Hand-over after the warehouse visit

The customer runs its own robots and its own workshop, and pays for every repair. It wants a low self-driving robot that goes under a wheeled rack, lifts it clear of the floor and carries it to the picking stations. We would build 300 a year.

**Racks**
- Loaded weight up to 300 kg, centred, with the centre up to 1 m above the floor.
- Underside 315 to 330 mm above the floor; 560 mm clear between the legs.
- Every rack must come up at least 20 mm, within 5 s.

**Driving**
- 2 m/s, and a stop from that speed within 2 m with a full rack.
- It must turn on the spot inside a 1,100 mm circle.
- The floor is dry, swept concrete with humps and dips of up to 8 mm. The drive must keep its grip over them.
- Eight hours on a charge.
- Up to 80,000 racks a year, for ten years.

**Charging**
- Their docks are already installed. Each has two sprung contacts, 10 mm wide, 74 and 114 mm above the floor, standing 40 mm proud of the dock's face. The robot meets them nose first and may be 25 mm off to either side.

**Workshop**
- Their hoist takes 150 kg, so the robot must weigh less.
- A worn drive tyre must be changed with hand tools and the covers on. The battery must also come out with hand tools, though covers may come off for that.
- They dislike stocking many different spares.

**Safety**
- People walk in the same aisles. The robot has to satisfy ISO 3691-4, with and without a rack.

**Price**
- They will pay about €20,000 per robot. Special tooling has to earn its cost at our volume.

Processes and suppliers are open.

---

Positions are in mm from the floor under the middle of the drive axle: x forward, y left, z up.

## From rack and floor to loads

1. **Stroke.** The deck lies at 295 mm, 20 mm under the lowest rack. A 60 mm stroke takes it to 355 mm, 25 mm above the highest underside.
2. **Masses.** I allow 120 kg for the robot, so 420 kg rolls. The lift raises the rack and about 20 kg of its own parts: 320 × 9.81 = 3,139 N.
3. **Braking.** A 1.2 m/s² ramp stops from 2 m/s in 2²/2.4 = 1.67 m and needs 420 × 1.2 = 504 N at the floor.

## Grip, without tipping the rack

4. **Drive axle in the middle.** The 910 × 500 mm outline then turns in 960 mm. An axle 300 mm off centre would sweep over 1.5 m.
5. **Rockers, not springs.** Drive wheels fixed among four casters hang free over a dip. Sprung wheels would need their loaded pressure, about 950 N together, on the empty robot too, which weighs only 1,177 N. So each drive wheel shares a rocker with a front caster, and its pressure grows with the load. Rubber buffers end the travel at 2° up and 2.2° down.
6. **Pivots 200 mm ahead of the axle.** The deck's middle is at x −20, so the rack holds itself down with 300 × 9.81 × 0.22 = 647 N m. Braking tips it, raised by up to 40 mm, with 300 × 1.2 × 0.978 = 352 N m. Pivots over the axle would leave only 59 N m.
7. **In-line wheel drives.** Each has a 1.27 N m servo and a 12:1 hub reducer. At 95 % efficiency they give 14.5 N m, and 43 N m for seconds. Braking needs 504 × 0.08 / 2 = 20 N m. At 2 m/s the 160 mm wheel turns at 239 rpm and the motor at 2,865 of its 3,000 rpm. The reducer is rated 60 N m. The motors reach inward through windows in the frame, 30 mm apart at their tails.
8. **Tyre on a ring.** Twelve M5 screws and two jacking holes free the tyre outward through the wheel arch.

## Lifting 300 kg in a flat space

9. **Cranks.** Only 89 mm lies between girders and lift frame. A scissor with 400 mm arms and 50 mm of rise at the start would need about 25 kN. Four screw jacks mean four units to buy and synchronise. Two cross shafts with four 30 mm cranks give 60 mm in half a turn, and at both dead centres the load needs almost no torque. This also serves the price.
10. **Lift drive.** At mid-stroke the cranks need 3,139 × 0.03 = 94 N m; the worm gearbox is rated 120 N m. Through 300:1 the servo gives 381 N m before losses, so 25 % efficiency is enough. It is the same servo as at the wheels: one spare for three axes. Half a turn takes 3 s.
11. **Shafts and chain.** An 08B chain turns the rear shaft. The deck's middle lies 20 mm behind the axle, so the rear rollers carry the most, 886 N each at the ends of the stroke. At mid-stroke the cranks point back and leave them 734 N each: 44 N m, which on a 38.6 mm pitch radius pull 1.1 kN. Each roller stands 51 mm outside its bearing: 45 N m, or 29 MPa in the 25 mm shaft at the bearing, before chain pull and keyways are added.
12. **Guidance.** Rollers run in steel tracks under the deck. Four 20 mm posts in self-aligning bushes take the side loads, so the cranks carry only the lift.

## A frame under the hoist's limit

13. **Folded sheet.** A solid 20 mm base of 850 × 480 mm would weigh 64 kg. Instead two folded 5 mm girders stand on a 4 mm floor plate. Their webs are weakest in the 60 mm strip over the motor window, where a cable hole crosses it: 71 N m gives 29 MPa, without help from flange or floor.

## Seeing, stopping and being repaired

14. **Four scanners.** One looks out of a slot at each end and one sits above each wheel, all below the rack. A two-channel controller chooses their fields by speed and deck height, because a rack is larger than the robot. Sensing edges guard nose and tail. A stop brakes first, then removes torque. Both stop buttons sit in pockets 16 mm deep, so their 21 mm heads stand 5 mm proud and can be struck with a flat palm; a 28 mm pocket would sink them 7 mm below the skin. The selector beside the side one is only 15 mm high, and stays inside.
15. **One-piece shell.** It lifts off after eight cover screws and four lug screws. Its leads part at a floating six-module connector, and two dowels bring its sensors back to the same place.
16. **Energy and dock.** The pack holds 48 V × 30 Ah = 1,440 Wh; charged to 95 %, it gives an average of 171 W over eight hours. Two 75 × 20 mm copper strips sit 29 mm behind the bumper's face, within the contacts' 40 mm reach. A contactor keeps them dead until docked.
17. **Cables.** They run through grommets in the girders, with loops at the rockers, and stay out of the chain's loop.

## Making 300 a year

- **Frame, rockers, shell and bumpers:** laser-cut sheet and plate, folded where needed, welded and powder coated. No press tools to pay off. Skins are split at nose and tail, since a closed ring cannot leave the brake.
- **Lift frame, skirt, top cover, guard, brackets, trays:** laser cut, folded where needed.
- **Cranks, tracks:** C45, milled.
- **Shafts, posts:** hardened shafting, sawn and machined.
- **Hub rings, caps, collars, guide housings, pivot sleeves, rocker bosses:** turned.
- **Load plate:** routed aluminium; **mat:** die-cut rubber.
- **Treads, light diffusers, antenna holders:** moulded, 600, 1,200 and 600 a year; quotes must show that the tools pay.
- **Charging block and strips:** milled; **chain shoe:** sawn acetal.
- **Bought:** servos, reducers, gearbox, casters, bearings, chain, battery, drives, computer, safety controller, scanners, cameras, connector and fasteners. The two circuit boards are made to order.

## Assembly and service

1. Weld and coat frame, rockers, bumper carriers and shell.
2. Fit rear casters and pivot shaft; slide on the finished rockers and clip them.
3. Fit the floor's electrics, then both crank shafts and the board tray, which lies between the chain's runs. Close the chain and time the shafts with all cranks down.
4. Fit guides, switches, the other trays and harness; lower the deck and screw in the rollers. Run it up and down from a bench supply, then tighten the posts.
5. Slide in the battery; fit boards, load plate and bumpers.
6. Lower the wired shell and fit the top cover.

For a battery change, the load plate comes off to reach the plug, then cover, shell, rear bumper and four battery screws: 34 in all.

## Check against the brief

- **300 kg:** not shown yet. Pivot shaft, rockers, keyways and hole edges must be calculated; proof load to be tested.
- **Rack height and legs:** met; 20 mm under the lowest rack, 30 mm each side.
- **Lift:** met on level floor; 25 mm at the highest rack, 3 s plus ramps. In an 8 mm dip only 17 mm: it needs 3 mm more stroke, unless the customer confirms level rack places.
- **2 m/s:** met, at 2,865 rpm.
- **Stop within 2 m:** 1.67 m by calculation, to be tested. That leaves 0.33 m, or 0.17 s, for scanners, controller and drives to react; their delays must be added up. It needs friction of about 0.55.
- **Turning circle:** met, 960 mm.
- **8 mm humps and dips:** met for grip over one at a time, with a centred rack. Missed where a drive wheel stands in a dip while its caster is on a hump: that needs more than the rocker's 2.2°. New droop stops, and deeper openings for buffer pads, reducers and motors in floor plate and webs, must give 3.1° (16 mm in 300 mm) plus the frame's pitch, still to be worked out. A rear caster may go light, but both pivots stay loaded.
- **Eight hours:** to be tested, after a power budget: listed electronics take 92 W of the 171 W, before driving, lifting, brakes and losses.
- **80,000 racks a year, ten years:** to be tested, after a life calculation for shafts, gearbox, chain and bearings.
- **Dock:** met; the strips allow 32 mm to either side.
- **150 kg:** estimated at 120 to 130 kg, to be weighed.
- **Tyre and battery:** met with hand tools.
- **Few spares:** one servo and one caster type, but three scanner types; the customer must say if that will do.
- **ISO 3691-4:** to be assessed and tested. The side stop's grey head must become red on yellow (ISO 13850). The side scanners aren't safety scanners: replace them, or prove that the end ones cover the sides.
- **€20,000:** not costed. Folded sheet, the crank lift and one common servo serve it.

Trade-off I accept:
- There is no battery door.

Still open:
- Sharp steps need a run-up when loaded. A tall rack could topple, so loaded routes must avoid them; the customer has yet to agree.
- Tall loads need a speed limit in bends. The safety controller must enforce it with every raised rack, from both wheel encoders; a tilt test must set it.
- A rack 100 mm too far forward lifts the rear casters at about 2 m/s² instead of 3. Before each lift the scanners must find its legs, and the robot centre itself or refuse.

## To do next

None of this is in the model that follows. Points 1, 2 and 4 hold up its release.

1. Redraw the rocker stops and the openings round buffer pads, reducers and motors.
2. Program and test the bend limit and leg check.
3. Survey the customer's floor for steps.
4. Finish the sums named above; settle stroke, side stop and side scanners.

design.py (build123d, millimetres) builds the pieces and their assembly, and ends with product, the parts list, where each made piece names the folder of its shop programs. Its other words: bodies: what moves as one, the first standing still; joins: how the copies of a body hold; joints: a tree, each at 0 in the pose drawn; stops: copies that meet at the end of a range; loops: pins that close a linkage; couples: gears, screws, belts and cables; rolls: how it runs on the floor; cables: drawn only; order: each copy with the way it comes from, and how far; show: about six seconds of the product at work; along: threaded on before the wire is fixed; bends: pressed aside as the other moves; carries: the load of its use; yearly: how many are made in a year; spec: the ratings, loads, sizes and flows of such a product; drives: what moves each axis; tools: tool points with their payload; unit: two parts of one bought reducer or screw. Part 1 of 4:

FILE: design.py
"""Rack-lifting warehouse robot, 300 kg class: +x forward, +y left, origin on the floor under the drive axle."""

import math

from build123d import *


SIDES = (-1, 1)  # right, left
ENDS = (-1, 1)  # rear, front
CORNERS = [(end, side) for end in ENDS for side in SIDES]
SEAM = 0.1  # root gap of welds
EDGE_BREAK = 0.3  # on cut edges that a hand meets: chamfered in the program or tumbled; the large bent panels are brushed in the flat
CLEAR = {2.5: 2.9, 3: 3.4, 4: 4.5, 5: 5.5, 6: 6.6, 8: 9, 10: 11}  # ISO 273 clearance holes
SINK = {4: 9, 5: 11.3, 6: 13.5, 8: 18}  # countersinks for ISO 10642 heads

# Shell
LENGTH, WIDTH, CORNER = 850, 480, 100
NOSE, SIDE = LENGTH / 2, WIDTH / 2
CORNER_X, CORNER_Y = NOSE - CORNER, SIDE - CORNER  # centres of the corner arcs
GROUND = 25  # ground clearance
SKIN, THIN, BEND = 2, 1.5, 2  # the two sheet gauges, and their inner bend radius
INSIDE = SIDE - SKIN - SEAM  # where welded-in pieces end
SKIN_TOP, RIM = 290, 26  # top flanges: height and width
RELIEF_W, RELIEF_H, RELIEF_BACK = 3, 7, 5  # slits between flanges and corners
RIM_EAR = 145  # half width of the end flanges
HEM_X, HEM_END, HEM_CORNER = 304, 55, 56  # the lower edge steps up over the bumpers, 3 and 4 mm clear of their ledges
ARCH = 85
SLOT_Z = (146, 214)  # scanner slots
SLOT_WALL = {-1: 355, 1: 309}
SLOT_ROOF = {-1: 234, 1: 238}
SLOT_NOTCH = {-1: (68, 58, 234), 1: (52, 42, 230)}  # round the scanners: half widths and top
VISOR_HALF, VISOR_CHORD, VISOR_REACH = 109, 92, 13  # guards over and under the rear scanner
RECESS_HALF, RECESS_Z, RECESS_BACK, RECESS_R = 80, (172, 214), 188.5, 1.5
LIGHT_Z, LIGHT_H, LIGHT_RUN = 84.5, 11, 10  # the light strips run on past each corner
ROOF_SLOT_Z, ROOF_SLOT_SIDE, ROOF_SLOT_NOSE = (233.5, 239.5), (307, 321), (-109, -87)  # the front roof's tabs are welded through these
ROOF_TAB_Z, ROOF_TAB_SIDE, ROOF_TAB_NOSE = 229, (310, 322), (-112, -84)
LINER_TAB = (82, 100)  # the front slot's floor is let into the nose at each side
INLET_SLOT_X, INLET_SLOT_Z = (-319, -305), (145, 147)  # the inlet's lug is welded through this
LUG_L, LUG_W, LUG_T, LUG_X, LUG_Y = 43, 26, 3, {-1: 269, 1: 288}, 205
LUG_PIN, PIN_D, PIN_L = 13, 6, 40  # two dowels lead the shell onto its plug, and bring its sensors back to the same place
COVER_T, COVER_INSET, COVER_HOLE = 3, 1.5, 4.8
COVER_SCREWS = [(e * 409, s * 135) for e, s in CORNERS] + [(e * 209, s * 225) for e, s in CORNERS]
MAST_HOLES = [(x, s * y) for s in SIDES for x in (315, 350) for y in (169, 194)]
CLINCH = {3: (4.2, 6.3, 1.5), 4: (5.4, 7.9, 2), 5: (6.4, 8.7, 2)}  # self-clinching nuts: hole, body, height
WELD_NUT = {6: (11, 5, 0.75), 8: (14, 6.5, 0.9), 10: (17, 8, 1.15)}  # DIN 929: across flats, height, and the collar's share of it
WELD_HOLE = {6: 8, 8: 10.5, 10: 12.5}  # DIN 929: pilot holes for the collars
SHIM = 1  # nominal; packed to suit the weldment

# Fittings in the shell; (y, z) on the ends, (x, z) on the sides
HOLDER_AT, HOLDER_L, HOLDER_W, HOLDER_T = (-199, 165), 224, 40, 4
TROUGH, TROUGH_W, TROUGH_D, TROUGH_WALL, HOLDER_PITCH = (-93, 74), 20, 14, 2.5, 205
TROUGH_CORNER, TROUGH_FLOOR_R, TROUGH_DRAFT = 1.5, 0.8, 0.7
ROOT_R, ROOT_GROOVE = 1.3, 3  # the trough's root is rounded in a groove, so that the flange lies flat on the skin
ANTENNA_D, ANTENNA_L, ANTENNA_DEEP, ANTENNA_HOLE, ANTENNA_SEAMS = 12, 154, 7, 6.4, (28, 121)
SIDE_POCKET_AT, SIDE_POCKET, SIDE_POCKET_D, SIDE_POCKET_PITCH = (200, 175), (112, 52), 16, 33  # the stop's head stands 5 mm proud
STOP_POCKET_AT, STOP_POCKET, STOP_POCKET_D = (96, 261), (80, 38), 16
STOP_POCKET_HOLES = (-15, 20)
BUTTON_HOLE = 16.2
DEPTH_CAMERA_Z, DEPTH_CAMERA, DEPTH_CAMERA_PITCH, DEPTH_CAMERA_BACK = 261, (90, 25, 25), 45, 402
WIDE_CAMERA_AT, WIDE_CAMERA_LENS, WIDE_CAMERA_PITCH = (-79, 260), 17, 34
RECEIVER_AT, RECEIVER, RECEIVER_PITCH = (-118, 262.5), (18, 20), 35
POWER_BUTTON_AT = (100, 259)
USB_AT, USB, NETWORK_AT, NETWORK, SOCKET_PITCH = (-88, 264.5), (8, 16), (-111.5, 264.5), (16, 15), 28
HATCH_Z, HATCH, HATCH_T, HATCH_PITCH, HATCH_OPENING = 85, (90, 50), 1, (82, 42), (68, 32)
CHARGER_Z, CHARGER, CHARGER_R, CHARGER_FLANGE, CHARGER_T, CHARGER_STUDS = 94, (94, 71), 1.5, 124, 14, (110, 40)
STUD_RELIEF, BLOCK_WASHER = (7, 1.5), (4.3, 12, 1)  # counterbores for the studs' flanges; ISO 7093 washers put 15 MPa on the acetal at 1.5 kN
STRIP, STRIP_T, STRIP_PITCH, STRIP_SCREWS, STRIP_R = (75, 20), 10, 40, 50, 1.6  # round corners for the cutter
TERMINAL_L, TERMINAL_FLATS, TERMINAL_HOLE, RING_LUG_T, RING_LUG_L = 12, 8, 12, 1, 18  # a pillar on the back of each strip
INLET_AT, INLET, INLET_PITCH = (-209, 160), (36, 16, 48), 19  # socket for charging by hand
FRONT_SCANNER_X, FRONT_SCANNER_HOLES = 374, (24, 50)
REAR_SCANNER_X, REAR_SCANNER_SCREWS = -401, [(-428.5, s * 25) for s in SIDES] + [(-376, s * 25) for s in SIDES]
FRONT_SCANNER_PLUG, REAR_SCANNER_PLUG = (FRONT_SCANNER_X - 26, 0), (REAR_SCANNER_X + 16, 0)
SCANNER_HOLE = 16
SIDE_SCANNER_Y, SIDE_SCANNER, SIDE_SCANNER_EARS = 212, 44, [(s * 29, -5) for s in SIDES]
ROUTER_AT, ROUTER_BODY, ROUTER_EARS = (345, -100), (60, 84, 32), [(e * 18, e * 49) for e in ENDS]  # on the front slot's roof
USB_HUB_AT, USB_HUB_BODY, USB_HUB_EARS = (338, 80), (46, 56, 28), [(e * 14, e * 35) for e in ENDS]  # beside it
ROOF_NUTS = [(x + u, y + v) for (x, y), ears in ((ROUTER_AT, ROUTER_EARS), (USB_HUB_AT, USB_HUB_EARS)) for u, v in ears]

# Docking connector for the shell's leads; it mates as the shell is lowered, so no hand has to reach it
MODULE, MODULES, MODULE_H, MODULE_NOSE = (14.6, 34.2), 6, 34, 10  # modular inserts: face, number, height behind the mating plane, engagement
CONNECTOR_AT, CONNECTOR_FLANGE, CONNECTOR_EAR, CONNECTOR_PITCH = (164, -211, 178), (144, 40), 6, 128
CONNECTOR_BODY, CONNECTOR_H = (MODULES * MODULE[0] + 4, MODULE[1] + 4), 20  # the frame round the modules, and its back from the mating plane
LEAD_PIN_D, LEAD_PIN_L, LEAD_PIN_PITCH = 8, 22, 102
FLOAT_BUSH, PLUG_SHIM = (12, 8), 2  # the plug floats 2 mm each way on two bushes; its shims are peeled until the halves close to 0.5 mm
PLUG_ARM_W, PLUG_ARM_TIP = 16, 10

# Bumpers
EDGE_H, EDGE_D, EDGE_Z, EDGE_END = 18, 15, 44.5, 285  # rubber sensing edge
EDGE_LEAD, EDGE_NIPPLE = 75, 4.7  # its lead leaves at the back, through a moulded grommet
BAND_X, BAND_Y, BAND_R, BAND_TOP, BAND_T = 440, 235, 105, 50, 3
BAND_RISE = (-67, 36)  # along the corner's chord, from its middle
BAND_START, BAND_TAB, BAND_FOOT, BAND_FOOT_W = 190, 54, 88, 28  # feet of the carrier
BAND_SCREWS = [(419, s * 60) for s in SIDES] + [(BAND_START + x, s * 217) for s in SIDES for x in (7, 23)]  # the driver passes behind the plug's arm
LEDGE_LAP, LEDGE_LAP_END = 6, 12  # under the skin: at the sides, and at nose and tail

# Load plate
HEIGHT, STROKE = 295, 60
PLATE_X, PLATE, PLATE_CLIP, PLATE_T, MAT_T = -20, (645, 370), 25, 8, 2
OPENING, OPENING_CLIP = (655, 380), {-1: 30, 1: 22}
PLATE_PAIRS = [(e * 253.5, s * y) for e, s in CORNERS for y in (151.5, 166.5)]
PLATE_CORNERS = [(e * 296.5, s * 167) for e, s in CORNERS]
PLATE_BORE, PLATE_BORE_D, MAT_HOLE = 11, 4.5, 12.5
PLATE_POCKET = 19  # under the mat, round the posts' screws
PLATE_Z = HEIGHT - MAT_T - PLATE_T

# Drive wheels; z runs outward from the rocker's face
WHEEL_D, RING_D, CAP_D, CAP_T = 160, 138, 95, 8
AXLE = WHEEL_D / 2
RING_Z, RING_STEP, RING_BORE = (10, 56), 28, 123
TREAD_W, TREAD_R, TREAD_LIP = 42.5, 2.5, 5  # its shoulder stands back, to pass behind the skin on a bump
RING_BAND_D, RING_BAND_Z = 145, (RING_Z[0] + 3, RING_Z[0] + TREAD_W - 3)  # keys the tread
HUB_PCD, HUB_SCREWS, JACK_ANGLES = 108, 12, (135, 315)
CAP_PCD, CAP_ANGLES, CAP_HOLE = 70, (30, 150, 270), 6
HEAD_BORE, HEAD_BORE_D = 9.5, 5.2  # counterbore for M5
WHEEL_RATIO, WHEEL_SPEED = 12, 2000

# Frame
FLOOR_T, FRAME_T, FRAME_BEND = 4, 5, 5
FLOOR_TOP = GROUND + FLOOR_T
BAY_X, FLOOR_Y, TONGUE_X, TONGUE_Y, WELL_Y = 252, 231, 436, 93, 165
WEB_IN, GIRDER_TOP, GIRDER_X, GIRDER_TIP = 97, 184, 296, {-1: 352, 1: 320}
WEB_OUT = WEB_IN + FRAME_T
FLANGE_Y, FLANGE_WIDE, FLANGE_POSTS, FLANGE_SWITCH = 138, 177, 226, (-84, -38)
MOTOR_WINDOW = (-37, 52, 36, 124)
CABLE_HOLE, CABLE_HOLE_Z = 26, 151
WEB_CABLE_HOLES = {-1: [(x, CABLE_HOLE_Z) for x in (-180, -140, -70, 70, 154, 188)] + [(140, 80), (238, 122)],
                   1: [(x, CABLE_HOLE_Z) for x in (-85, -50, 20, 70, 150, 228)]}
TIE_Z = (141, 161)
SHELF_L, SHELF_LEG = 132, 32
CASTER_X, CASTER_Y, CASTER_H, CASTER_PITCH, CASTER_WHEEL, CASTER_TRAIL = 325, 163, 100, 64, 75, 25
BRACKET_TIP, BRACKET_CLIP = 372, 20
OUTRIGGER_Z, OUTRIGGER_W, OUTRIGGER_T, OUTRIGGER_TIP = 124, 24, 10, 225
STATIC_CHAIN_AT = (232, -225)

# Bogies
# Each rocker stands on a drive wheel behind its pivot and a front caster ahead of it, and the frame on the two pivots and the rear casters.
# The pivots lie 220 mm ahead of the deck's middle: with 300 kg centred 1 m up the rear casters stay down to 3 m/s2, more than the drives can brake.
PIVOT_X, PIVOT_Z, PIVOT_D, PIVOT_END = 200, 62, 25, 192
DROOP, BUMP = 2.2, 2  # degrees, to the buffers
ARM_OUT, ARM_T, ARM_R, ARM_EYE = 184, 10, 55, 27
ARM_KNEE, ARM_BELLY = 120, 50  # where the arm's back levels out; its belly rises to the axle, to clear the floor plate
ARM_CHIN, ARM_NOSE = (245, 52), (276, 83)  # the caster swivels ahead of this edge, and the pad's weld passes between the nose and the caster's plate
CASTER_PAD_W, CASTER_PAD_X, CASTER_PAD_TONGUE = 84, (277, 369), (235, 167)  # the tongue lies on the arm, beside the guide post
BOSS_D, BUSH_D, BUSH_L, BUSH_T, BUSH_FLANGE = 40, 28, 16.5, 1.5, 35
SLEEVE_Y, SLEEVE_SCREW, SLEEVE_BORE = (68, 106), 9, PIVOT_D + 0.03
BOSS_L = ARM_OUT - SLEEVE_Y[1] - BUSH_T
CLIP_Y, CLIP_T, CLIP_GROOVE, CLIP_SLOT = ARM_OUT + BUSH_T + SHIM + 0.1, 1.2, 23.9, 1.3  # DIN 471
PAD_X, PAD_Y, PAD_Z, PAD_W, PAD_IN, BUFFER_D, BUFFER_H = -60, 125, 51, 40, 106, 25, 12
BUMP_STOP, BUMP_GAP = (32, 39), 6  # with the buffer squeezed by 4, the tread stays 3 mm under the wheel house
SPIGOT_D, REDUCER_PCD, REDUCER_BACK = 80, 96, 24
SERVO, SERVO_PILOT, SERVO_PCD, SERVO_SHAFT, SERVO_PARTS = 60, 50, 70, 14, (88, 118, 145)  # 60 mm servo flange
SERVO_KEY, SERVO_TORQUE = 5, 1.27

# Lift
CHAIN_PITCH, TEETH, CHAIN_LINKS, CHAIN_Y = 12.7, 19, 68, -70  # ISO 606 08B-1
SPROCKET_R = CHAIN_PITCH / 2 / math.sin(math.pi / TEETH)
SHAFT_X = (CHAIN_LINKS - TEETH) * CHAIN_PITCH / 4
PILLOW_H, PILLOW_PITCH, PILLOW_FOOT = 36.5, 105, 15  # UCP205
INSERT_D, INSERT_W, INSERT_RIM, INSERT_L, INSERT_SHORT = 52, 17, 33.7, 34.1, 14.3  # UC205: outer ring, inner ring, and its short end from the middle
SHAFT_Z, SHAFT_D, SHAFT_END = GIRDER_TOP + PILLOW_H, 25, 162  # h6 shafting, in H7 bores
KEY_W, KEY_H, KEY_SEAT, KEY_TOP = 8, 7, 8.5, 15.8  # DIN 6885; seat and top from the axis
CRANK_KEY, SPROCKET_KEY, WORM_KEY = 20, 25, 50
THROW, CRANK_T, CRANK_HUB, CRANK_TIP = STROKE / 2, 22, 48, 24
CRANK_SPACER = 2  # between the crank and the bearing's inner ring
PILLOW_Y = SHAFT_END - CRANK_T - CRANK_SPACER - (INSERT_L - INSERT_SHORT)
ROLLER_D, ROLLER_W, STUD_D, STUD_L, STUD_PLAIN = 26, 12, 10, 23, 11  # KR26: a plain h7 shank, then M10 x 1
LOCK_BUSH_D, LOCK_BUSH_FLANGE, LOCK_BUSH_PCD = 34, 56, 45  # keyless locking bush 25 x 34
GEARBOX_Y, GEARBOX_FOOT, GEARBOX_FEET, WORM_DROP, GEARBOX_INPUT, LIFT_RATIO = 15, 84, (84, 94), 50, 115, 300
LADDER, LADDER_T, LADDER_CLIP, RAIL_W, RUNG_W = (640, 365), 12, 23.5, 42, 36
LADDER_Z = PLATE_Z - LADDER_T
TRACK_L, TRACK_T, TRACK_Y, TRACK_PITCH, TRACK_SOLE, TRACK_PLAY = 106, 12, 169, 44, 11, 0.2
TRACK_H = LADDER_Z - (SHAFT_Z - THROW)  # from the roller's path to the lift frame
SKIRT_H, SKIRT_SCREWS, SKIRT_END_SCREW = 63, (-210, 0, 210), 140
POST_X, POST_Y, POST_D, COLLAR_D, COLLAR_T = 256, 148, 20, 30, 8
POST_HOLE = 10  # the posts float until the deck has been run up and down, and are then tightened
STOP_T = 3  # rubber rings, which the deck just meets at the cranks' dead centres
GUIDE_D, GUIDE_FLANGE, GUIDE_FLANGE_T, GUIDE_PCD, GUIDE_BORE = 40, 58, 8, 49, 25
GUIDE_SPIGOT_D, GUIDE_SPIGOT = 32, 4
GUIDE_BUSH_D, GUIDE_BUSH_W, GUIDE_BALL, GUIDE_BALL_W = 35, 12, 29, 16  # spherical plain bearing 20 x 35 x 16, ISO 12240-1 series E
GUIDE_H = LADDER_Z - GIRDER_TOP - STOP_T
POST_L = LADDER_Z - (GIRDER_TOP - GUIDE_SPIGOT - STROKE - STOP_T)
SHOE_L, SHOE_W, SHOE_H, SHOE_PITCH = 60, 39, 32, 36  # steadies the slack run; wear is taken up in the pillow blocks' slots
SHOE_Z = SHAFT_Z - SPROCKET_R - 6.1 - SHOE_H / 2
GUARD_L, GUARD_W, GUARD_TOP, GUARD_HEM, GUARD_FOOT = 400, 26, 269, 254, 102
GUARD_SCREWS = [(x, -93.5) for x in (-20, 65)]
FLAG, FLAG_Z, FLAG_SEEN = (7, 6), 10, 1  # a land on each track, which an end switch sees in the last millimetre of the stroke
SWITCH_X, SWITCH_Y, SWITCH_FOOT = -76, 168, [(-63, 166), (-49, 166)]
SWITCH_Z = [SHAFT_Z + FLAG_Z + k * (THROW + FLAG[1] / 2 - FLAG_SEEN) for k in ENDS]

# Electrics
BATTERY, BATTERY_X, BATTERY_LUG = (340, 190, 110), -225, [(-178, s * y) for s in SIDES for y in (62, 78)]
EAR_T = 4  # mounting flanges of the boxed units
TRAY_Y, TRAY_IN, TRAY_SCREWS = 118.5, 229, [(x, s * 113) for x in (238, 288) for s in SIDES]
DRIVE_PLATE_L, DRIVE_PLATE_T, FRONT_TRAY_L, FRONT_TRAY_T = 105, 4, 66, 4
DRIVES, DRIVE_EARS = [(-281, y) for y in (-30, 20, 70)], [(e * 35, 16) for e in ENDS]
CONTROLLER_AT, CONTROLLER_EARS = (262, 0), [(e * 18, e * 76) for e in ENDS]
DECK_X, DECK_TOP, DECK_LEG, DECK_FOOT, DECK_TAIL = (-35, 80), 210, 108, 136, (-121, -50, 92)
DECK_SCREWS = [(x, s * 126) for x in (-22, 67) for s in SIDES]
POWER_BOARD, CONTROL_BOARD, BOARD_T, BOARD_EDGE, STANDOFF_H = (100, 130), (80, 110), 1.6, 5, 10
POWER_BOARD_AT, CONTROL_BOARD_AT = (-68, 22), (32, 38)
POWER_PLUGS = {"right drive": (-38, -50), "left drive": (-38, -37), "lift drive": (-38, -24), "24 V converter": (-38, 37), "12 V converter": (-38, 50),
               "contactor": (-14, 0), "battery": (-34, 18), "dock": (38, 33), "inlet": (38, 48), "precharge": (42, 0)}
POWER_PINS = 7.2  # XT60
CONTROL_PLUGS = {"supply": (-28, 10), "release": (-28, 0), "drives": (-28, -20), "battery": (-28, -30), "fan": (-33, -40), "charge contactor": (-23, -40),
                 "shell": (32, 25), "service": (28, 0), "computer": (28, -10), "inertial unit": (28, -20),
                 "left drive": (23, -30), "left brake": (33, -30), "right drive": (23, -40), "right brake": (33, -40)}
IMU_AT, IMU_EARS = (22, -40), [(e * 20, 0) for e in ENDS]
COMPUTER_AT, COMPUTER_EARS = (322, 0), [(e * 50, s * 77) for e, s in CORNERS]
CONVERTERS, CONVERTER_EARS = [(-168, z) for z in (60, 112)], [(e * 56, 0) for e in ENDS]
CONTACTORS, CONTACTOR_EARS = [(x, -172) for x in (-204, -159)], [(0, s * 27) for s in SIDES]
FUSE_AT, DIODE_AT, FUSE_EARS = (-165, 156), (-122, -181), [(0, s * 34) for s in SIDES]  # the fuse on the left web, the diode on the floor
FAN_AT, FAN_PITCH = (-155, 182), 50
SPEAKER_AT, SPEAKER_EARS = (143, -144), [(e * 30, 0) for e in ENDS]
VENT_D = 6.5
FLOOR_CAMERA_AT, FLOOR_CAMERA_EARS, FLOOR_WINDOW = (70, 0), [(0, s * 26) for s in SIDES], 32

UP = (Align.CENTER, Align.CENTER, Align.MIN)
DOWN = (Align.CENTER, Align.CENTER, Align.MAX)


def moved(points, *origins):
    """A hole pattern repeated at each origin."""
    return [(u + x, v + y) for x, y in origins for u, v in points]


def grid(width, height):
    return [(u * width / 2, v * height / 2) for u, v in CORNERS]


def pair(pitch):
    """Two holes, one above the other."""
    return [(0, s * pitch / 2) for s in SIDES]


def ring(diameter, angles):
    return [(diameter / 2 * math.cos(math.radians(a)), diameter / 2 * math.sin(math.radians(a))) for a in angles]


DIAGONALS = range(45, 360, 90)
HUB_HOLES = ring(HUB_PCD, range(0, 360, 360 // HUB_SCREWS))
REDUCER_HOLES = ring(REDUCER_PCD, range(0, 360, 60))
SERVO_HOLES = ring(SERVO_PCD, DIAGONALS)
GUIDE_HOLES = ring(GUIDE_PCD, DIAGONALS)
POSTS = [(e * POST_X, s * POST_Y) for e, s in CORNERS]
DECK_POSTS = moved(POSTS, (-PLATE_X, 0))
CASTER_HOLES = grid(CASTER_PITCH, CASTER_PITCH)
TRACKS = [(e * SHAFT_X, s * TRACK_Y) for e, s in CORNERS]
TRACK_SCREWS = moved([(e * TRACK_PITCH / 2, 0) for e in ENDS], *TRACKS)
PILLOW_BOLTS = [(e * SHAFT_X + k * PILLOW_PITCH / 2, s * PILLOW_Y) for e, s in CORNERS for k in ENDS]
BUMPER_SCREWS = [(e * x, e * y) for e in ENDS for x, y in BAND_SCREWS]
VENTS = moved(ring(36, range(0, 360, 36)) + ring(15, range(0, 360, 90)), FAN_AT, SPEAKER_AT)
GROMMETS = [(side, hole) for side in SIDES for hole in WEB_CABLE_HOLES[side]]
HOLDER_HOLES = [(e * HOLDER_PITCH / 2, 0) for e in ENDS]
SENSOR_HOLES = moved(grid(WIDE_CAMERA_PITCH, WIDE_CAMERA_PITCH), WIDE_CAMERA_AT) + moved(pair(RECEIVER_PITCH), RECEIVER_AT)
SOCKET_HOLES = moved(pair(SOCKET_PITCH), USB_AT, NETWORK_AT)
CONNECTOR_HOLES = [(e * CONNECTOR_PITCH / 2, 0) for e in ENDS]
LEAD_PINS = [(e * LEAD_PIN_PITCH / 2, 0) for e in ENDS]
FRONT_SCANNER_SCREWS = moved(grid(*FRONT_SCANNER_HOLES), (FRONT_SCANNER_X, 0))


def span(u0, u1, v0, v1, radius=0, mode=Mode.ADD):
    """A rectangle between its four edges, in the open sketch."""
    with Locations(((u0 + u1) / 2, (v0 + v1) / 2)):
        if radius:
            RectangleRounded(abs(u1 - u0), abs(v1 - v0), radius, mode=mode)
        else:
            Rectangle(abs(u1 - u0), abs(v1 - v0), mode=mode)


def circles(points, diameter, mode=Mode.SUBTRACT):
    """Circles at the points, in the open sketch."""
    with Locations(*points):
        Circle(diameter / 2, mode=mode)


def clipped(size, clip):
    """A rectangle with its corners cut off."""
    with BuildSketch() as outline:
        Rectangle(*size)
        chamfer(outline.vertices(), clip)
    return outline.sketch


def formed(points, thickness, radius):
    """Section of a sheet that lies to the left of a line through the points, bent at the inner radius."""
    path = [Vector(p) for p in points]
    normals = [(b - a).normalized().rotate(Axis.Z, 90) for a, b in zip(path, path[1:])]
    pairs = list(zip(normals[:1] + normals, normals + normals[-1:]))
    other = [p + (m + n) * thickness / (1 + m.dot(n)) for p, (m, n) in zip(path, pairs)]
    with BuildSketch() as section:
        Polygon(*[(p.X, p.Y) for p in path + other[::-1]], align=None)
        for p, q, (m, n) in list(zip(path, other, pairs))[1:-1]:
            outer, inner = (p, q) if m.cross(n).Z > 0 else (q, p)
            fillet(section.vertices().sort_by_distance(inner)[0], radius)
            fillet(section.vertices().sort_by_distance(outer)[0], radius + thickness)
    return section.sketch


def half_section(*points):
    """The (radius, z) outline of a turned piece, ready to revolve about Z."""
    with BuildSketch(Plane.XZ) as section:
        Polygon(*points, align=None)
    return section.sketch


def plan(inset=0):
    """The shell seen from above."""
    with BuildSketch() as outline:
        RectangleRounded(LENGTH - 2 * inset, WIDTH - 2 * inset, CORNER - inset)
    return outline.sketch


# ---------------------------------------------------------------- Shell

def bare_skin():
    """The wall all round, with its top flanges."""
    relief_z = SKIN_TOP - RELIEF_H
    side_rim, end_rim = CORNER_X - RELIEF_BACK, CORNER_Y - RELIEF_BACK
    with BuildPart() as wall:
        with BuildSketch(Plane.XY.offset(GROUND)):
            add(plan())
            add(plan(SKIN), mode=Mode.SUBTRACT)
        extrude(amount=SKIN_TOP - 1 - GROUND)
        with BuildSketch(Plane.XY.offset(relief_z)):  # room for the flanges and their reliefs
            Rectangle(2 * (side_rim + RELIEF_W), 2 * WIDTH)
            Rectangle(2 * LENGTH, 2 * (end_rim + RELIEF_W))
        extrude(amount=RELIEF_H, mode=Mode.SUBTRACT)
        for plane, out, half in ((Plane.YZ, SIDE, side_rim), (Plane.XZ, NOSE, end_rim)):
            with BuildSketch(plane):
                add(formed([(out, relief_z), (out, SKIN_TOP), (out - RIM, SKIN_TOP)], SKIN, BEND))
                mirror(about=Plane.YZ)
            extrude(amount=half, both=True)
        with BuildSketch(Plane.XY.offset(SKIN_TOP)):
            for end in ENDS:
                span(end * (NOSE - RIM), end * (NOSE - 8), -RIM_EAR, RIM_EAR)
        extrude(amount=-SKIN)
        with BuildSketch(Plane.XY.offset(SKIN_TOP)):
            circles(COVER_SCREWS, CLINCH[4][0], Mode.ADD)
        extrude(amount=-SKIN, mode=Mode.SUBTRACT)
    return wall.part


def skin(hand):
    """One half of the wall; the halves are butt welded at nose and tail, and ground flush."""
    with BuildPart() as wall:
        add(bare_skin())
        with BuildSketch(Plane.XZ):  # through both sides
            with Locations((0, AXLE)):
                Circle(ARCH)
            span(-ARCH, ARCH, 0, AXLE)
            span(-RECESS_HALF, RECESS_HALF, *RECESS_Z, radius=RECESS_R)
            for end in ENDS:
                span(end * HEM_X, end * LENGTH, 0, HEM_END)
            with Locations(HOLDER_AT):
                add(trough(TROUGH_WALL + 0.4, 12))
            circles(moved(HOLDER_HOLES, HOLDER_AT), CLINCH[4][0], Mode.ADD)
            span(*ROOF_SLOT_SIDE, *ROOF_SLOT_Z)
        extrude(amount=WIDTH, both=True, mode=Mode.SUBTRACT)
        with BuildSketch():  # the lower edge stands clear of the ledge round the corners
            for end, side in CORNERS:
                span(end * HEM_X, end * LENGTH, side * CORNER_Y, side * WIDTH)
        extrude(amount=HEM_CORNER, mode=Mode.SUBTRACT)
        with BuildSketch(Plane.XY.offset(LIGHT_Z)):  # light windows
            for end, side in CORNERS:
                span(end * (CORNER_X - LIGHT_RUN), end * LENGTH, side * (CORNER_Y - LIGHT_RUN), side * WIDTH)
        extrude(amount=LIGHT_H / 2, both=True, mode=Mode.SUBTRACT)
        for end in ENDS:
            with BuildSketch(Plane.XY.offset(SLOT_Z[0])):  # scanner slot, its ends square to the sheet
                past = max(SLOT_WALL[end] - CORNER_X, 0)
                root, tip = (SLOT_WALL[end] - past, CORNER_Y), (SLOT_WALL[end] + past, CORNER_Y + 2 * math.sqrt(CORNER**2 - past**2))
                half = [root, tip, (LENGTH, tip[1])]
                Polygon(*[(end * x, y) for x, y in half], *[(end * x, -y) for x, y in half[::-1]], align=None)
            extrude(amount=SLOT_Z[1] - SLOT_Z[0], mode=Mode.SUBTRACT)
            with BuildSketch(Plane.YZ.offset(end * NOSE)):  # notch round the scanner
                low, high, top = SLOT_NOTCH[end]
                Polygon((-low, SLOT_Z[1]), (low, SLOT_Z[1]), (high, top), (-high, top), align=None)
            extrude(amount=-end * SKIN, mode=Mode.SUBTRACT)
        with BuildSketch(Plane.YZ.offset(NOSE)):  # nose
            with Locations((0, DEPTH_CAMERA_Z)):
                SlotOverall(DEPTH_CAMERA[0] + 1, DEPTH_CAMERA[1] + 1)
            with Locations(STOP_POCKET_AT):
                SlotOverall(*STOP_POCKET)
            with Locations(RECEIVER_AT):
                RectangleRounded(RECEIVER[0] + 0.6, RECEIVER[1] + 0.6, 4.3)
            with Locations((0, CHARGER_Z)):
                RectangleRounded(CHARGER[0] + 1.6, CHARGER[1] + 1.6, CHARGER_R + 0.8)
            circles([WIDE_CAMERA_AT], WIDE_CAMERA_LENS + 0.6, Mode.ADD)
            circles(SENSOR_HOLES, CLEAR[2.5], Mode.ADD)
            span(*ROOF_SLOT_NOSE, *ROOF_SLOT_Z)
            for side in SIDES:
                span(side * (LINER_TAB[0] - SEAM), side * (LINER_TAB[1] + SEAM), SLOT_Z[0] - SKIN - SEAM, SLOT_Z[0])
        extrude(amount=-SKIN, mode=Mode.SUBTRACT)
        with BuildSketch(Plane.YZ.offset(-NOSE)):  # tail
            for low, high in ((SLOT_ROOF[-1] - SEAM, SLOT_ROOF[-1] + SKIN + SEAM), (SLOT_Z[0] - SKIN - SEAM, SLOT_Z[0])):
                span(-VISOR_HALF - SEAM, VISOR_HALF + SEAM, low, high)  # the liner's guards come through here
            circles([POWER_BUTTON_AT], BUTTON_HOLE, Mode.ADD)
            for spot, (width, height) in ((USB_AT, USB), (NETWORK_AT, NETWORK)):
                with Locations(spot):
                    Rectangle(width + 0.6, height + 0.6)
            circles(SOCKET_HOLES, CLEAR[3], Mode.ADD)
            with Locations((0, HATCH_Z)):
                RectangleRounded(*HATCH_OPENING, 4)  # reaches the battery's switch
            circles(moved(grid(*HATCH_PITCH), (0, HATCH_Z)), CLINCH[3][0], Mode.ADD)
        extrude(amount=SKIN, mode=Mode.SUBTRACT)
        with BuildSketch(Plane.XZ.offset(-SIDE)):  # switch pocket, on the left only
            with Locations(SIDE_POCKET_AT):
                SlotOverall(*SIDE_POCKET)
        extrude(amount=SKIN, mode=Mode.SUBTRACT)
        with BuildSketch(Plane.XZ.offset(SIDE)):  # weld slot, on the right only
            span(*INLET_SLOT_X, *INLET_SLOT_Z)
        extrude(amount=-SKIN, mode=Mode.SUBTRACT)
        with BuildSketch():  # seams at nose and tail: the brake cannot close a whole ring
            span(-LENGTH, LENGTH, hand * SEAM / 2, hand * WIDTH)
        extrude(amount=HEIGHT, mode=Mode.INTERSECT)
    return wall.part


def make_right_skin():
    return skin(-1)


def make_left_skin():
    return skin(1)


def liner(end, roofed):
    """Floor, back wall and roof of a scanner slot, folded from one sheet."""
    back, low, high = end * (SLOT_WALL[end] - SKIN), SLOT_Z[0] - SKIN, SLOT_ROOF[end]
    reach = end * (NOSE + 2 * VISOR_REACH)
    top = [(reach, high + SKIN), (back, high + SKIN)] if roofed else [(back, high)]
    half = CORNER_Y + math.sqrt((INSIDE - CORNER_Y) ** 2 - max(SLOT_WALL[end] + BEND + 1 - CORNER_X, 0) ** 2)
    with BuildPart() as sheet:
        with BuildSketch(Plane.XZ):
            add(formed([*top, (back, low), (reach, low)][::end], SKIN, BEND))
        extrude(amount=half, both=True)
        with BuildSketch():
            add(plan(SKIN + SEAM))
            if end < 0:  # guards over and under the scanner
                lip = -NOSE - 1
                span(lip, back, -VISOR_HALF, VISOR_HALF)
                with BuildLine():
                    ThreePointArc((lip, -VISOR_CHORD), (-NOSE - VISOR_REACH, 0), (lip, VISOR_CHORD))
                    Line((lip, VISOR_CHORD), (lip, -VISOR_CHORD))
                make_face()
            else:
                for side in SIDES:
                    span(back, NOSE, side * LINER_TAB[0], side * LINER_TAB[1])
        extrude(amount=HEIGHT, mode=Mode.INTERSECT)
    return sheet.part


def make_front_liner():
    return liner(1, roofed=False)


def make_front_roof():
    """Welded on, by its edge and three folded tabs: the front slot is too deep to fold from one sheet."""
    top, root = SLOT_ROOF[1] + SKIN, SKIN + BEND + 2
    tab = lambda out: formed([(out, ROOF_TAB_Z), (out, top), (out - root, top)], SKIN, BEND)
    nose = NOSE - SKIN - SEAM
    with BuildPart() as roof:
        with BuildSketch(Plane.XY.offset(SLOT_ROOF[1])):
            add(plan(SKIN + SEAM))
            span(SLOT_WALL[1] - SKIN, LENGTH, -WIDTH, WIDTH, mode=Mode.INTERSECT)
            for side in SIDES:  # room for the tabs and their reliefs
                span(0, ROOF_TAB_SIDE[1] + RELIEF_W, side * (INSIDE - root), side * WIDTH, mode=Mode.SUBTRACT)
            span(nose - root, LENGTH, ROOF_TAB_NOSE[0] - RELIEF_W, ROOF_TAB_NOSE[1] + RELIEF_W, mode=Mode.SUBTRACT)
            circles(FRONT_SCANNER_SCREWS, CLEAR[5])
            circles([FRONT_SCANNER_PLUG], SCANNER_HOLE)
            circles(ROOF_NUTS, CLINCH[4][0])
        extrude(amount=SKIN)
        with BuildSketch(Plane.YZ.offset(ROOF_TAB_SIDE[0])):
            add(tab(INSIDE))
            mirror(about=Plane.YZ)
        extrude(amount=ROOF_TAB_SIDE[1] - ROOF_TAB_SIDE[0])
        with BuildSketch(Plane.XZ.offset(-ROOF_TAB_NOSE[1])):
            add(tab(nose))
        extrude(amount=ROOF_TAB_NOSE[1] - ROOF_TAB_NOSE[0])
    return roof.part


def make_rear_liner():
    with BuildPart() as sheet:
        add(liner(-1, roofed=True))
        with BuildSketch(Plane.XY.offset(SLOT_ROOF[-1])):
            circles(REAR_SCANNER_SCREWS, CLEAR[3], Mode.ADD)
            circles([REAR_SCANNER_PLUG], SCANNER_HOLE, Mode.ADD)  # scanner's plug
        extrude(amount=SKIN, mode=Mode.SUBTRACT)
        with BuildSketch(Plane.YZ.offset(-SLOT_WALL[-1])):
            with Locations(INLET_AT):
                Rectangle(INLET[0] + 0.6, INLET[1] + 0.6)
        extrude(amount=SKIN, mode=Mode.SUBTRACT)
    return sheet.part


def make_wheel_house():
    """Lines the arch; its top is the floor of the scanner recess."""
    out, top, foot = ARCH + THIN, RECESS_Z[0], FLOOR_TOP + 1
    with BuildPart() as house:
        with BuildSketch(Plane.XZ.offset(-INSIDE)):
            add(formed([(out, foot), (out, top), (-out, top), (-out, foot)], THIN, BEND))
        extrude(amount=INSIDE - RECESS_BACK + THIN)
    return house.part


def make_recess_wall():
    front = SIDE - SKIN
    back = RECESS_HALF - (front - RECESS_BACK)
    with BuildPart() as wall:
        with BuildSketch(Plane.XY.offset(RECESS_Z[0] + SEAM / 2)):
            add(formed([(RECESS_HALF, front), (back, RECESS_BACK), (-back, RECESS_BACK), (-RECESS_HALF, front)], THIN, BEND))
        extrude(amount=RECESS_Z[1] - RECESS_Z[0] - SEAM)
    return wall.part


def make_recess_roof():
    """The side scanner hangs through it"""
    rear, wide = RECESS_BACK - THIN, RECESS_HALF + 4
    with BuildPart() as roof:
        with BuildSketch(Plane.XY.offset(RECESS_Z[1])):
            narrow = wide - (INSIDE - 3 - rear)
            Polygon((-wide, INSIDE), (-wide, INSIDE - 3), (-narrow, rear), (narrow, rear), (wide, INSIDE - 3), (wide, INSIDE), align=None)
            with Locations((0, SIDE_SCANNER_Y)):
                RectangleRounded(SIDE_SCANNER + 1, SIDE_SCANNER + 1, 6, mode=Mode.SUBTRACT)
            circles(moved(SIDE_SCANNER_EARS, (0, SIDE_SCANNER_Y)), 3)
        extrude(amount=LUG_T)
    return roof.part


def pocket_wall(size, depth):
    """A strip rolled to an oval, its seam in the middle of one straight."""
    with BuildPart() as wall:
        with BuildSketch():
            SlotOverall(size[0] + 2 * THIN, size[1] + 2 * THIN)
            SlotOverall(*size, mode=Mode.SUBTRACT)
            span(-SEAM / 2, SEAM / 2, -size[1], 0, mode=Mode.SUBTRACT)
        extrude(amount=depth - SKIN - SEAM)
    return wall.part


def pocket_panel(size, buttons):
    with BuildPart() as panel:
        with BuildSketch():
            SlotOverall(size[0] + 2 * THIN, size[1] + 2 * THIN)
            circles([(u, 0) for u in buttons], BUTTON_HOLE)
        extrude(amount=-SKIN)
    return panel.part


def make_stop_pocket_wall():
    return pocket_wall(STOP_POCKET, STOP_POCKET_D)


def make_stop_pocket_panel():
    return pocket_panel(STOP_POCKET, STOP_POCKET_HOLES)


def make_side_pocket_wall():
    return pocket_wall(SIDE_POCKET, SIDE_POCKET_D)


def make_side_pocket_panel():
    return pocket_panel(SIDE_POCKET, [k * SIDE_POCKET_PITCH for k in (-1, 0, 1)])


def make_shell_lug():
    """Stands on a caster bracket or an outrigger, and carries the shell"""
    with BuildPart() as lug:
        with BuildSketch() as outline:
            span(-LUG_W / 2, LUG_W / 2, INSIDE - LUG_Y - LUG_L, INSIDE - LUG_Y)
            fillet(outline.vertices().group_by(Axis.Y)[0], 5)
            circles([(0, 0)], CLEAR[5] + 1.5)
            circles([(0, LUG_PIN)], PIN_D + 0.2)
        extrude(amount=FRAME_T)
    return lug.part


def make_connector_lug():
    """Backs the shell's socket, and is welded in from a jig on the dowel holes; open inward, so that the socket goes in wired"""
    half, notch = CONNECTOR_FLANGE[0] / 2, (LEAD_PIN_PITCH + LEAD_PIN_D) / 2 + 1
    with BuildPart() as lug:
        with BuildSketch() as outline:
            span(-half, half, -INSIDE - CONNECTOR_AT[1], 10)
            span(-notch, notch, -CONNECTOR_BODY[1] / 2 - 1, SIDE, radius=3, mode=Mode.SUBTRACT)
            fillet(outline.vertices().group_by(Axis.Y)[-1], 3)
            circles(CONNECTOR_HOLES, 4)
        extrude(amount=LUG_T)
    return lug.part


def make_inlet_lug():
    """Carries the hand-charging socket behind the rear slot; a folded ear lies on the right skin"""
    ear = [x + SLOT_WALL[-1] - SKIN + e * 2 for x, e in zip(INLET_SLOT_X, ENDS)]
    out = -INSIDE - INLET_AT[0]
    with BuildPart() as lug:
        with BuildSketch() as outline:
            span(0, ear[1], -INLET[0] / 2, INLET[0] / 2)
            fillet(outline.vertices().group_by(Axis.X)[-1].sort_by(Axis.Y)[-1], 4)
            circles(moved(pair(INLET_PITCH), (20, 0)), 3)
        extrude(amount=-LUG_T)
        with BuildSketch(Plane.YZ.offset(ear[0])):
            add(formed([(-INLET[0] / 2, 0), (out, 0), (out, -5 * LUG_T)], LUG_T, LUG_T))
        extrude(amount=ear[1] - ear[0])
    return lug.part


def make_top_cover():
    with BuildSketch() as opening:
        Rectangle(*OPENING)
        chamfer(opening.vertices().group_by(Axis.X)[0], OPENING_CLIP[-1])
        chamfer(opening.vertices().group_by(Axis.X)[-1], OPENING_CLIP[1])
    with BuildPart() as cover:
        with BuildSketch():
            add(plan(COVER_INSET))
            with Locations((PLATE_X, 0)):
                add(opening.sketch, mode=Mode.SUBTRACT)
            circles(MAST_HOLES, 5)
        extrude(amount=COVER_T)
        with Locations(*[(x, y, COVER_T) for x, y in COVER_SCREWS]):
            CounterSinkHole(COVER_HOLE / 2, SINK[4] / 2, counter_sink_angle=90)
    return cover.part


def make_hatch():
    with BuildPart() as plate:
        with BuildSketch():
            RectangleRounded(*HATCH, 2)
            circles(grid(*HATCH_PITCH), CLEAR[3])
        extrude(amount=HATCH_T)
    return plate.part


def make_camera_bracket():
    """Holds the depth camera; the front scanner's screws clamp its foot"""
    floor, screw_x = SLOT_ROOF[1] + SKIN, FRONT_SCANNER_X + FRONT_SCANNER_HOLES[0] / 2
    with BuildPart() as bracket:
        with BuildSketch(Plane.XZ):
            add(formed([(screw_x - 8, floor), (DEPTH_CAMERA_BACK, floor), (DEPTH_CAMERA_BACK, DEPTH_CAMERA_Z + 8)], SKIN, BEND))
        extrude(amount=FRONT_SCANNER_HOLES[1] / 2 + 8, both=True)
        with BuildSketch(Plane.XY.offset(floor)):
            circles(moved(pair(FRONT_SCANNER_HOLES[1]), (screw_x, 0)), CLEAR[5], Mode.ADD)
        extrude(amount=SKIN, mode=Mode.SUBTRACT)
        with BuildSketch(Plane.YZ.offset(DEPTH_CAMERA_BACK)):
            circles([(s * DEPTH_CAMERA_PITCH / 2, DEPTH_CAMERA_Z) for s in SIDES], CLEAR[3], Mode.ADD)
        extrude(amount=-SKIN, mode=Mode.SUBTRACT)
    return bracket.part


def corner_band(outer, inner, half):
    """A strip that follows a corner of the shell, seen from the arc's centre with +X on the diagonal."""
    with BuildSketch() as band:
        for radius, mode in ((outer, Mode.ADD), (inner, Mode.SUBTRACT)):
            with Locations((-CORNER * math.sqrt(2), 0)):
                RectangleRounded(2 * (CORNER + radius), 2 * (CORNER + radius), radius, rotation=45, mode=mode)
        span(0, 2 * CORNER, -half, half, mode=Mode.INTERSECT)
    return band.sketch


LENS_SEAT, LENS_WALL, LENS_RIM = CORNER - SKIN - 0.1, 1.6, 4
LENS_HALF = (CORNER - SKIN + LIGHT_RUN) / math.sqrt(2) - 0.3


def make_light_diffuser():
    """The lens fills its window; the rim is bonded behind the skin."""
    apex, half = LENS_SEAT * math.sqrt(2), LIGHT_H / 2 - 0.15
    with BuildPart() as diffuser:
        with BuildLine() as path:
            FilletPolyline((apex - CORNER, -CORNER), (apex, 0), (apex - CORNER, CORNER), radius=LENS_SEAT)
        with BuildSketch(Plane(path.line @ 0, x_dir=(1, -1, 0), z_dir=(1, 1, 0))):
            Polygon((0, -half), (CORNER - LENS_SEAT, 0.15 - half), (CORNER - LENS_SEAT, half - 0.15), (0, half), align=None)
        sweep(path=path.line)
        Box(LENGTH, 2 * LENS_HALF, LIGHT_H, mode=Mode.INTERSECT)
        extrude(corner_band(LENS_SEAT, LENS_SEAT - LENS_WALL, LENS_HALF + LENS_RIM), amount=LIGHT_H / 2 + LENS_RIM, both=True)
    return diffuser.part

def trough(grown=0, longer=0):
    """The antenna's bed: round at its tip, square at its foot."""
    tip, foot, half = TROUGH[0] + TROUGH_W / 2, TROUGH[1] + grown + longer, TROUGH_W / 2 + grown
    with BuildSketch() as outline:
        with Locations((tip, 0)):
            Circle(half)
        span(tip, foot, -half, half)
    return outline.sketch


def rounded_trough(grown, z):
    """Its outline at a height, with the foot's corners rounded."""
    with BuildSketch(Plane.XY.offset(z)) as outline:
        add(trough(grown))
        fillet(outline.vertices().group_by(Axis.X)[-1], TROUGH_CORNER + grown)
    return outline.sketch


def trough_room():
    with BuildPart() as room:
        extrude(rounded_trough(0, HOLDER_T), amount=-HOLDER_T - TROUGH_D, taper=TROUGH_DRAFT)
        fillet(room.edges().group_by(Axis.Z)[0], TROUGH_FLOOR_R)
    return room.part


def antenna_holder_moulding():
    with BuildPart() as holder:
        with BuildSketch():
            SlotOverall(HOLDER_L, HOLDER_W)
        extrude(amount=HOLDER_T, taper=3)
        fillet(holder.edges().group_by(Axis.Z)[-1], 1.5)
        extrude(rounded_trough(TROUGH_WALL + ROOT_GROOVE, 0), amount=ROOT_R, taper=3, mode=Mode.SUBTRACT)
        extrude(rounded_trough(TROUGH_WALL, ROOT_R), amount=-ROOT_R - TROUGH_D - TROUGH_WALL, taper=TROUGH_DRAFT)
        fillet(holder.edges().filter_by_position(Axis.Z, ROOT_R - 0.1, ROOT_R + 0.1), ROOT_R)
        fillet(holder.edges().group_by(Axis.Z)[0], TROUGH_FLOOR_R + TROUGH_WALL)
        add(trough_room(), mode=Mode.SUBTRACT)
        fillet(holder.faces().sort_by(Axis.Z)[-1].inner_wires()[0].edges(), 1)
        with BuildSketch():
            circles(HOLDER_HOLES, CLEAR[4], Mode.ADD)
        extrude(amount=HOLDER_T, mode=Mode.SUBTRACT)
    return holder.part


def make_antenna_holder():
    with BuildPart() as holder:
        add(antenna_holder_moulding())
        with BuildSketch(Plane.YZ.offset(TROUGH[1] - 2)):  # for the antenna's stud
            circles([(0, -ANTENNA_DEEP)], ANTENNA_HOLE, Mode.ADD)
        extrude(amount=TROUGH_WALL + 4, mode=Mode.SUBTRACT)
    return holder.part


STRIP_PLACES = pair(STRIP_PITCH)
STRIP_HOLES = [(e * STRIP_SCREWS / 2, 0) for e in ENDS]
CHARGER_FACE = SKIN + 0.5
STRIP_SEAT = CHARGER_FACE + 0.5 - STRIP_T


def make_charging_block():
    """Insulates the two contact strips; z = 0 bears on the inside of the skin."""
    with BuildPart() as block:
        with BuildSketch():
            Rectangle(CHARGER_FLANGE, CHARGER[1])
        extrude(amount=-CHARGER_T)
        with Locations(*grid(*CHARGER_STUDS)):
            CounterBoreHole(CLEAR[4] / 2, STUD_RELIEF[0] / 2, STUD_RELIEF[1])
        with BuildSketch():
            RectangleRounded(*CHARGER, CHARGER_R)
        extrude(amount=CHARGER_FACE)
        with BuildSketch(Plane.XY.offset(STRIP_SEAT)):
            with Locations(*STRIP_PLACES):
                RectangleRounded(STRIP[0] + 0.3, STRIP[1] + 0.3, STRIP_R)
        extrude(amount=STRIP_T, mode=Mode.SUBTRACT)
        with BuildSketch():
            circles(moved(STRIP_HOLES, *STRIP_PLACES), CLEAR[4], Mode.ADD)
            circles(STRIP_PLACES, TERMINAL_HOLE, Mode.ADD)
        extrude(amount=-CHARGER_T, mode=Mode.SUBTRACT)
    return block.part


STRIP_THREAD = 8.2


def make_contact_strip():
    """Two screws hold it; its current goes by the pillar in its middle, metal on metal."""
    with BuildPart() as strip:
        with BuildSketch():
            RectangleRounded(*STRIP, STRIP_R)
        extrude(amount=STRIP_T)
        with BuildSketch():
            circles(STRIP_HOLES, 4, Mode.ADD)
            Circle(5 / 2)
        extrude(amount=STRIP_THREAD, mode=Mode.SUBTRACT)
    return strip.part


def band_plan(inset=0):
    """The face that carries the bumpers, seen from above."""
    with BuildSketch() as outline:
        RectangleRounded(2 * (BAND_X - inset), 2 * (BAND_Y - inset), BAND_R - inset)
    return outline.sketch


def make_bumper_band():
    """Carries the sensing edge; three feet stand on the floor plate."""
    root, tab_end = FLOOR_TOP + 8, BAND_START + BAND_TAB
    with BuildPart() as band:
        with BuildSketch(Plane.XY.offset(GROUND)):
            add(band_plan())
            add(band_plan(BAND_T), mode=Mode.SUBTRACT)
            span(BAND_START, LENGTH, -WIDTH, WIDTH, mode=Mode.INTERSECT)
        extrude(amount=BAND_TOP - GROUND)
        for side in SIDES:  # round the corners the lower edge rises behind the rubber
            chord = Plane((BAND_X - BAND_R, side * (BAND_Y - BAND_R), 0), x_dir=(1, -side, 0), z_dir=(-side, -1, 0))
            with BuildSketch(chord):
                Polygon((BAND_RISE[0], GROUND), (BAND_R, GROUND), (BAND_R, root - 1), (BAND_RISE[1], root - 1), align=None)
            extrude(amount=2 * BAND_R, dir=(1, side, 0), mode=Mode.SUBTRACT)
        with BuildSketch():  # room for the feet and their reliefs
            span(BAND_START, tab_end + RELIEF_W, -WIDTH, WIDTH)
            span(BAND_START, LENGTH, -BAND_FOOT - RELIEF_W, BAND_FOOT + RELIEF_W)
        extrude(amount=root, mode=Mode.SUBTRACT)
        with BuildSketch(Plane.YZ.offset(BAND_START)):
            add(formed([(BAND_Y - BAND_FOOT_W, FLOOR_TOP), (BAND_Y, FLOOR_TOP), (BAND_Y, root)], BAND_T, BAND_T))
            mirror(about=Plane.YZ)
        extrude(amount=BAND_TAB)
        with BuildSketch(Plane.XZ):
            add(formed([(BAND_X - BAND_FOOT_W, FLOOR_TOP), (BAND_X, FLOOR_TOP), (BAND_X, root)], BAND_T, BAND_T))
        extrude(amount=BAND_FOOT, both=True)
        with BuildSketch(Plane.XY.offset(FLOOR_TOP)):
            circles(BAND_SCREWS, CLEAR[5], Mode.ADD)
        extrude(amount=BAND_T, mode=Mode.SUBTRACT)
        with BuildSketch(Plane.YZ.offset(BAND_X)):  # for the sensing edge's lead
            circles([(EDGE_LEAD, EDGE_Z)], EDGE_NIPPLE + 0.3, Mode.ADD)
        extrude(amount=-BAND_T, mode=Mode.SUBTRACT)
    return band.part


def make_bumper_ledge():
    """Stitch welded to the band, from the middle outward, so that it does not bow."""
    with BuildPart() as ledge:
        with BuildSketch(Plane.XY.offset(BAND_TOP)):
            add(band_plan())
            RectangleRounded(LENGTH - 2 * LEDGE_LAP_END, WIDTH - 2 * LEDGE_LAP, CORNER - LEDGE_LAP_END, mode=Mode.SUBTRACT)
            span(CORNER_X + 25, LENGTH, -WIDTH, WIDTH, mode=Mode.INTERSECT)
            with Locations(*moved(BAND_SCREWS, (-5, 0))):  # lets the screws by
                SlotCenterToCenter(10, 10, mode=Mode.SUBTRACT)
        extrude(amount=SKIN)
    return ledge.part


def make_load_plate():
    with BuildPart() as plate:
        with BuildSketch():
            add(clipped(PLATE, PLATE_CLIP))
            circles(DECK_POSTS, PLATE_POCKET)
        extrude(amount=PLATE_T)
        with Locations(*[(x, y, PLATE_T) for x, y in PLATE_PAIRS]):
            CounterBoreHole(CLEAR[6] / 2, PLATE_BORE / 2, PLATE_BORE_D)
        with Locations(*[(x, y, PLATE_T) for x, y in PLATE_CORNERS]):
            CounterSinkHole(CLEAR[5] / 2, SINK[5] / 2, counter_sink_angle=90)
    return plate.part


def make_mat():
    with BuildPart() as mat:
        with BuildSketch():
            add(clipped(PLATE, PLATE_CLIP))
            circles(PLATE_PAIRS + PLATE_CORNERS, MAT_HOLE)
        extrude(amount=MAT_T)
    return mat.part


# ---------------------------------------------------------------- Wheels

RING_SEAT = CAP_D / 2 + 0.03
RING_BAND = [(RING_D / 2, RING_BAND_Z[0]), (RING_BAND_D / 2, RING_BAND_Z[0] + 3.5), (RING_BAND_D / 2, RING_BAND_Z[1] - 3.5), (RING_D / 2, RING_BAND_Z[1])]
RING_OUTSIDE = [(RING_D / 2, RING_Z[0]), *RING_BAND, (RING_D / 2, RING_Z[1] - 0.5), (RING_D / 2 - 0.5, RING_Z[1])]
RING_INSIDE = [(RING_BORE / 2 + 0.5, RING_Z[0]), (RING_BORE / 2, RING_Z[0] + 0.5), (RING_BORE / 2, RING_STEP), (RING_SEAT + 0.5, RING_STEP), (RING_SEAT, RING_STEP + 0.5),
               (RING_SEAT, RING_Z[1] - 0.5), (RING_SEAT + 0.5, RING_Z[1])]
JACK_HOLES, CAP_HOLES = ring(HUB_PCD, JACK_ANGLES), ring(CAP_PCD, CAP_ANGLES)


def mouths(part):
    """The edges of the holes in a wheel's face."""
    return part.faces().sort_by(Axis.Z)[-1].edges().filter_by(lambda edge: edge.radius < HEAD_BORE)


def make_hub_ring():
    with BuildPart() as hub:
        revolve(half_section(*RING_OUTSIDE, *RING_INSIDE[::-1]), Axis.Z)
        with Locations(*[(x, y, RING_Z[1]) for x, y in HUB_HOLES]):
            CounterBoreHole(CLEAR[5] / 2, HEAD_BORE / 2, HEAD_BORE_D)
        with Locations(*[(x, y, RING_Z[1]) for x, y in JACK_HOLES]):
            Hole(6 / 2)  # M6
        chamfer(mouths(hub), EDGE_BREAK)
    return hub.part


CAP_R, CAP_CHAMFER = CAP_D / 2 - 0.1, 0.5


def make_hub_cap():
    face = RING_Z[1]
    with BuildPart() as cap:
        revolve(half_section((CAP_HOLE / 2, face - CAP_T), (CAP_R, face - CAP_T), (CAP_R, face), (CAP_HOLE / 2, face)), Axis.Z)
        chamfer(cap.edges().filter_by(GeomType.CIRCLE).group_by(SortBy.RADIUS)[-1], CAP_CHAMFER)
        with Locations(*[(x, y, face) for x, y in CAP_HOLES]):
            CounterBoreHole(CLEAR[5] / 2, HEAD_BORE / 2, HEAD_BORE_D)
        chamfer(mouths(cap), EDGE_BREAK)
    return cap.part


def make_tread():
    """Polyurethane, 93 Shore A, moulded on the blasted ring; slightly crowned, so that it draws both ways."""
    middle = RING_Z[0] + TREAD_W / 2
    with BuildPart() as tread:
        with BuildSketch(Plane.XZ) as section:
            Polygon((RING_D / 2, RING_Z[0]), (AXLE - 0.25, RING_Z[0]), (AXLE, middle), (AXLE - 0.25, RING_Z[0] + TREAD_W),
                    (RING_D / 2 + TREAD_LIP, RING_Z[0] + TREAD_W), (RING_D / 2 + 1, RING_Z[1] - 0.5), (RING_D / 2, RING_Z[1] - 0.5), *RING_BAND[::-1], align=None)
            fillet(section.vertices().group_by(Axis.X)[-2], TREAD_R)
        revolve(axis=Axis.Z)
    return tread.part


# ---------------------------------------------------------------- Frame

def make_floor_plate():
    with BuildPart() as floor:
        with BuildSketch() as outline:
            span(-BAY_X, BAY_X, -FLOOR_Y, FLOOR_Y)
            span(-TONGUE_X, TONGUE_X, -TONGUE_Y, TONGUE_Y)
            for side in SIDES:
                span(-ARCH, ARCH, side * WELL_Y, side * SIDE, mode=Mode.SUBTRACT)
            roots = outline.vertices().filter_by(lambda corner: (round(abs(corner.X)), round(abs(corner.Y))) == (BAY_X, TONGUE_Y))
            fillet(outline.vertices() - roots, 5)
            fillet(roots, 15)
            circles([FLOOR_CAMERA_AT], FLOOR_WINDOW)
            circles(VENTS, VENT_D)  # air and sound
            circles([STATIC_CHAIN_AT, *BUMPER_SCREWS], 5)
            circles(moved(BATTERY_LUG, (BATTERY_X, 0)), 4)
            circles(moved(COMPUTER_EARS, COMPUTER_AT) + moved(CONTACTOR_EARS, *CONTACTORS) + moved(FUSE_EARS, DIODE_AT), 4)
            circles(moved(grid(FAN_PITCH, FAN_PITCH), FAN_AT) + moved(SPEAKER_EARS, SPEAKER_AT) + moved(FLOOR_CAMERA_EARS, FLOOR_CAMERA_AT), 4)
        extrude(amount=FLOOR_T)
    return floor.part


def girder(side):
    """Web on the floor plate, flange folded outward under the lift."""
    on_side = lambda points: [(x, y) for x, y in points if y * side > 0]
    with BuildPart() as beam:
        with BuildSketch(Plane.YZ):
            add(formed([(side * FLANGE_WIDE, GIRDER_TOP), (side * WEB_IN, GIRDER_TOP), (side * WEB_IN, FLOOR_TOP)][::side], FRAME_T, FRAME_BEND))
        extrude(amount=NOSE, both=True)
        with BuildSketch(Plane.XZ):
            rear, front = ([(end * x, z) for x, z in ((BAY_X, FLOOR_TOP), (BAY_X, CASTER_H), (GIRDER_TIP[end], CASTER_H), (GIRDER_TIP[end], CASTER_H + 15),
                                                      (GIRDER_X, SLOT_Z[0] - 3), (GIRDER_X, GIRDER_TOP))] for end in ENDS)
            Polygon(*front, *rear[::-1], align=None)
            span(*MOTOR_WINDOW, radius=10, mode=Mode.SUBTRACT)
            circles(WEB_CABLE_HOLES[side], CABLE_HOLE)
            circles([(PIVOT_X, PIVOT_Z)], BOSS_D + 2 * SEAM)
            if side > 0:
                circles(moved(CONVERTER_EARS, *CONVERTERS) + moved([(y, x) for x, y in FUSE_EARS], FUSE_AT), 4)
            else:
                with Locations(*[(e * SHOE_PITCH / 2, SHOE_Z + 2) for e in ENDS]):
                    SlotOverall(CLEAR[5] + 6, CLEAR[5], rotation=90, mode=Mode.SUBTRACT)
        extrude(amount=SIDE, both=True, mode=Mode.INTERSECT)
        with BuildSketch(Plane.XY.offset(GIRDER_TOP)):
            edges = (-FLANGE_POSTS, *(FLANGE_SWITCH if side > 0 else ()), FLANGE_POSTS)
            for start, end in zip(edges[::2], edges[1::2]):  # the cranks swing here
                span(start, end, side * FLANGE_Y, side * SIDE, radius=5)
            circles(on_side(POSTS), GUIDE_SPIGOT_D + 1.5, Mode.ADD)
            circles(on_side(PILLOW_BOLTS), WELD_HOLE[10], Mode.ADD)
            circles(on_side(moved(GUIDE_HOLES, *POSTS) + [(e * x, y) for e in ENDS for x, y in TRAY_SCREWS] + DECK_SCREWS + SWITCH_FOOT), 5, Mode.ADD)
        extrude(amount=-FRAME_T, mode=Mode.SUBTRACT)
    return beam.part


def make_right_girder():
    return girder(-1)


def make_left_girder():
    return girder(1)
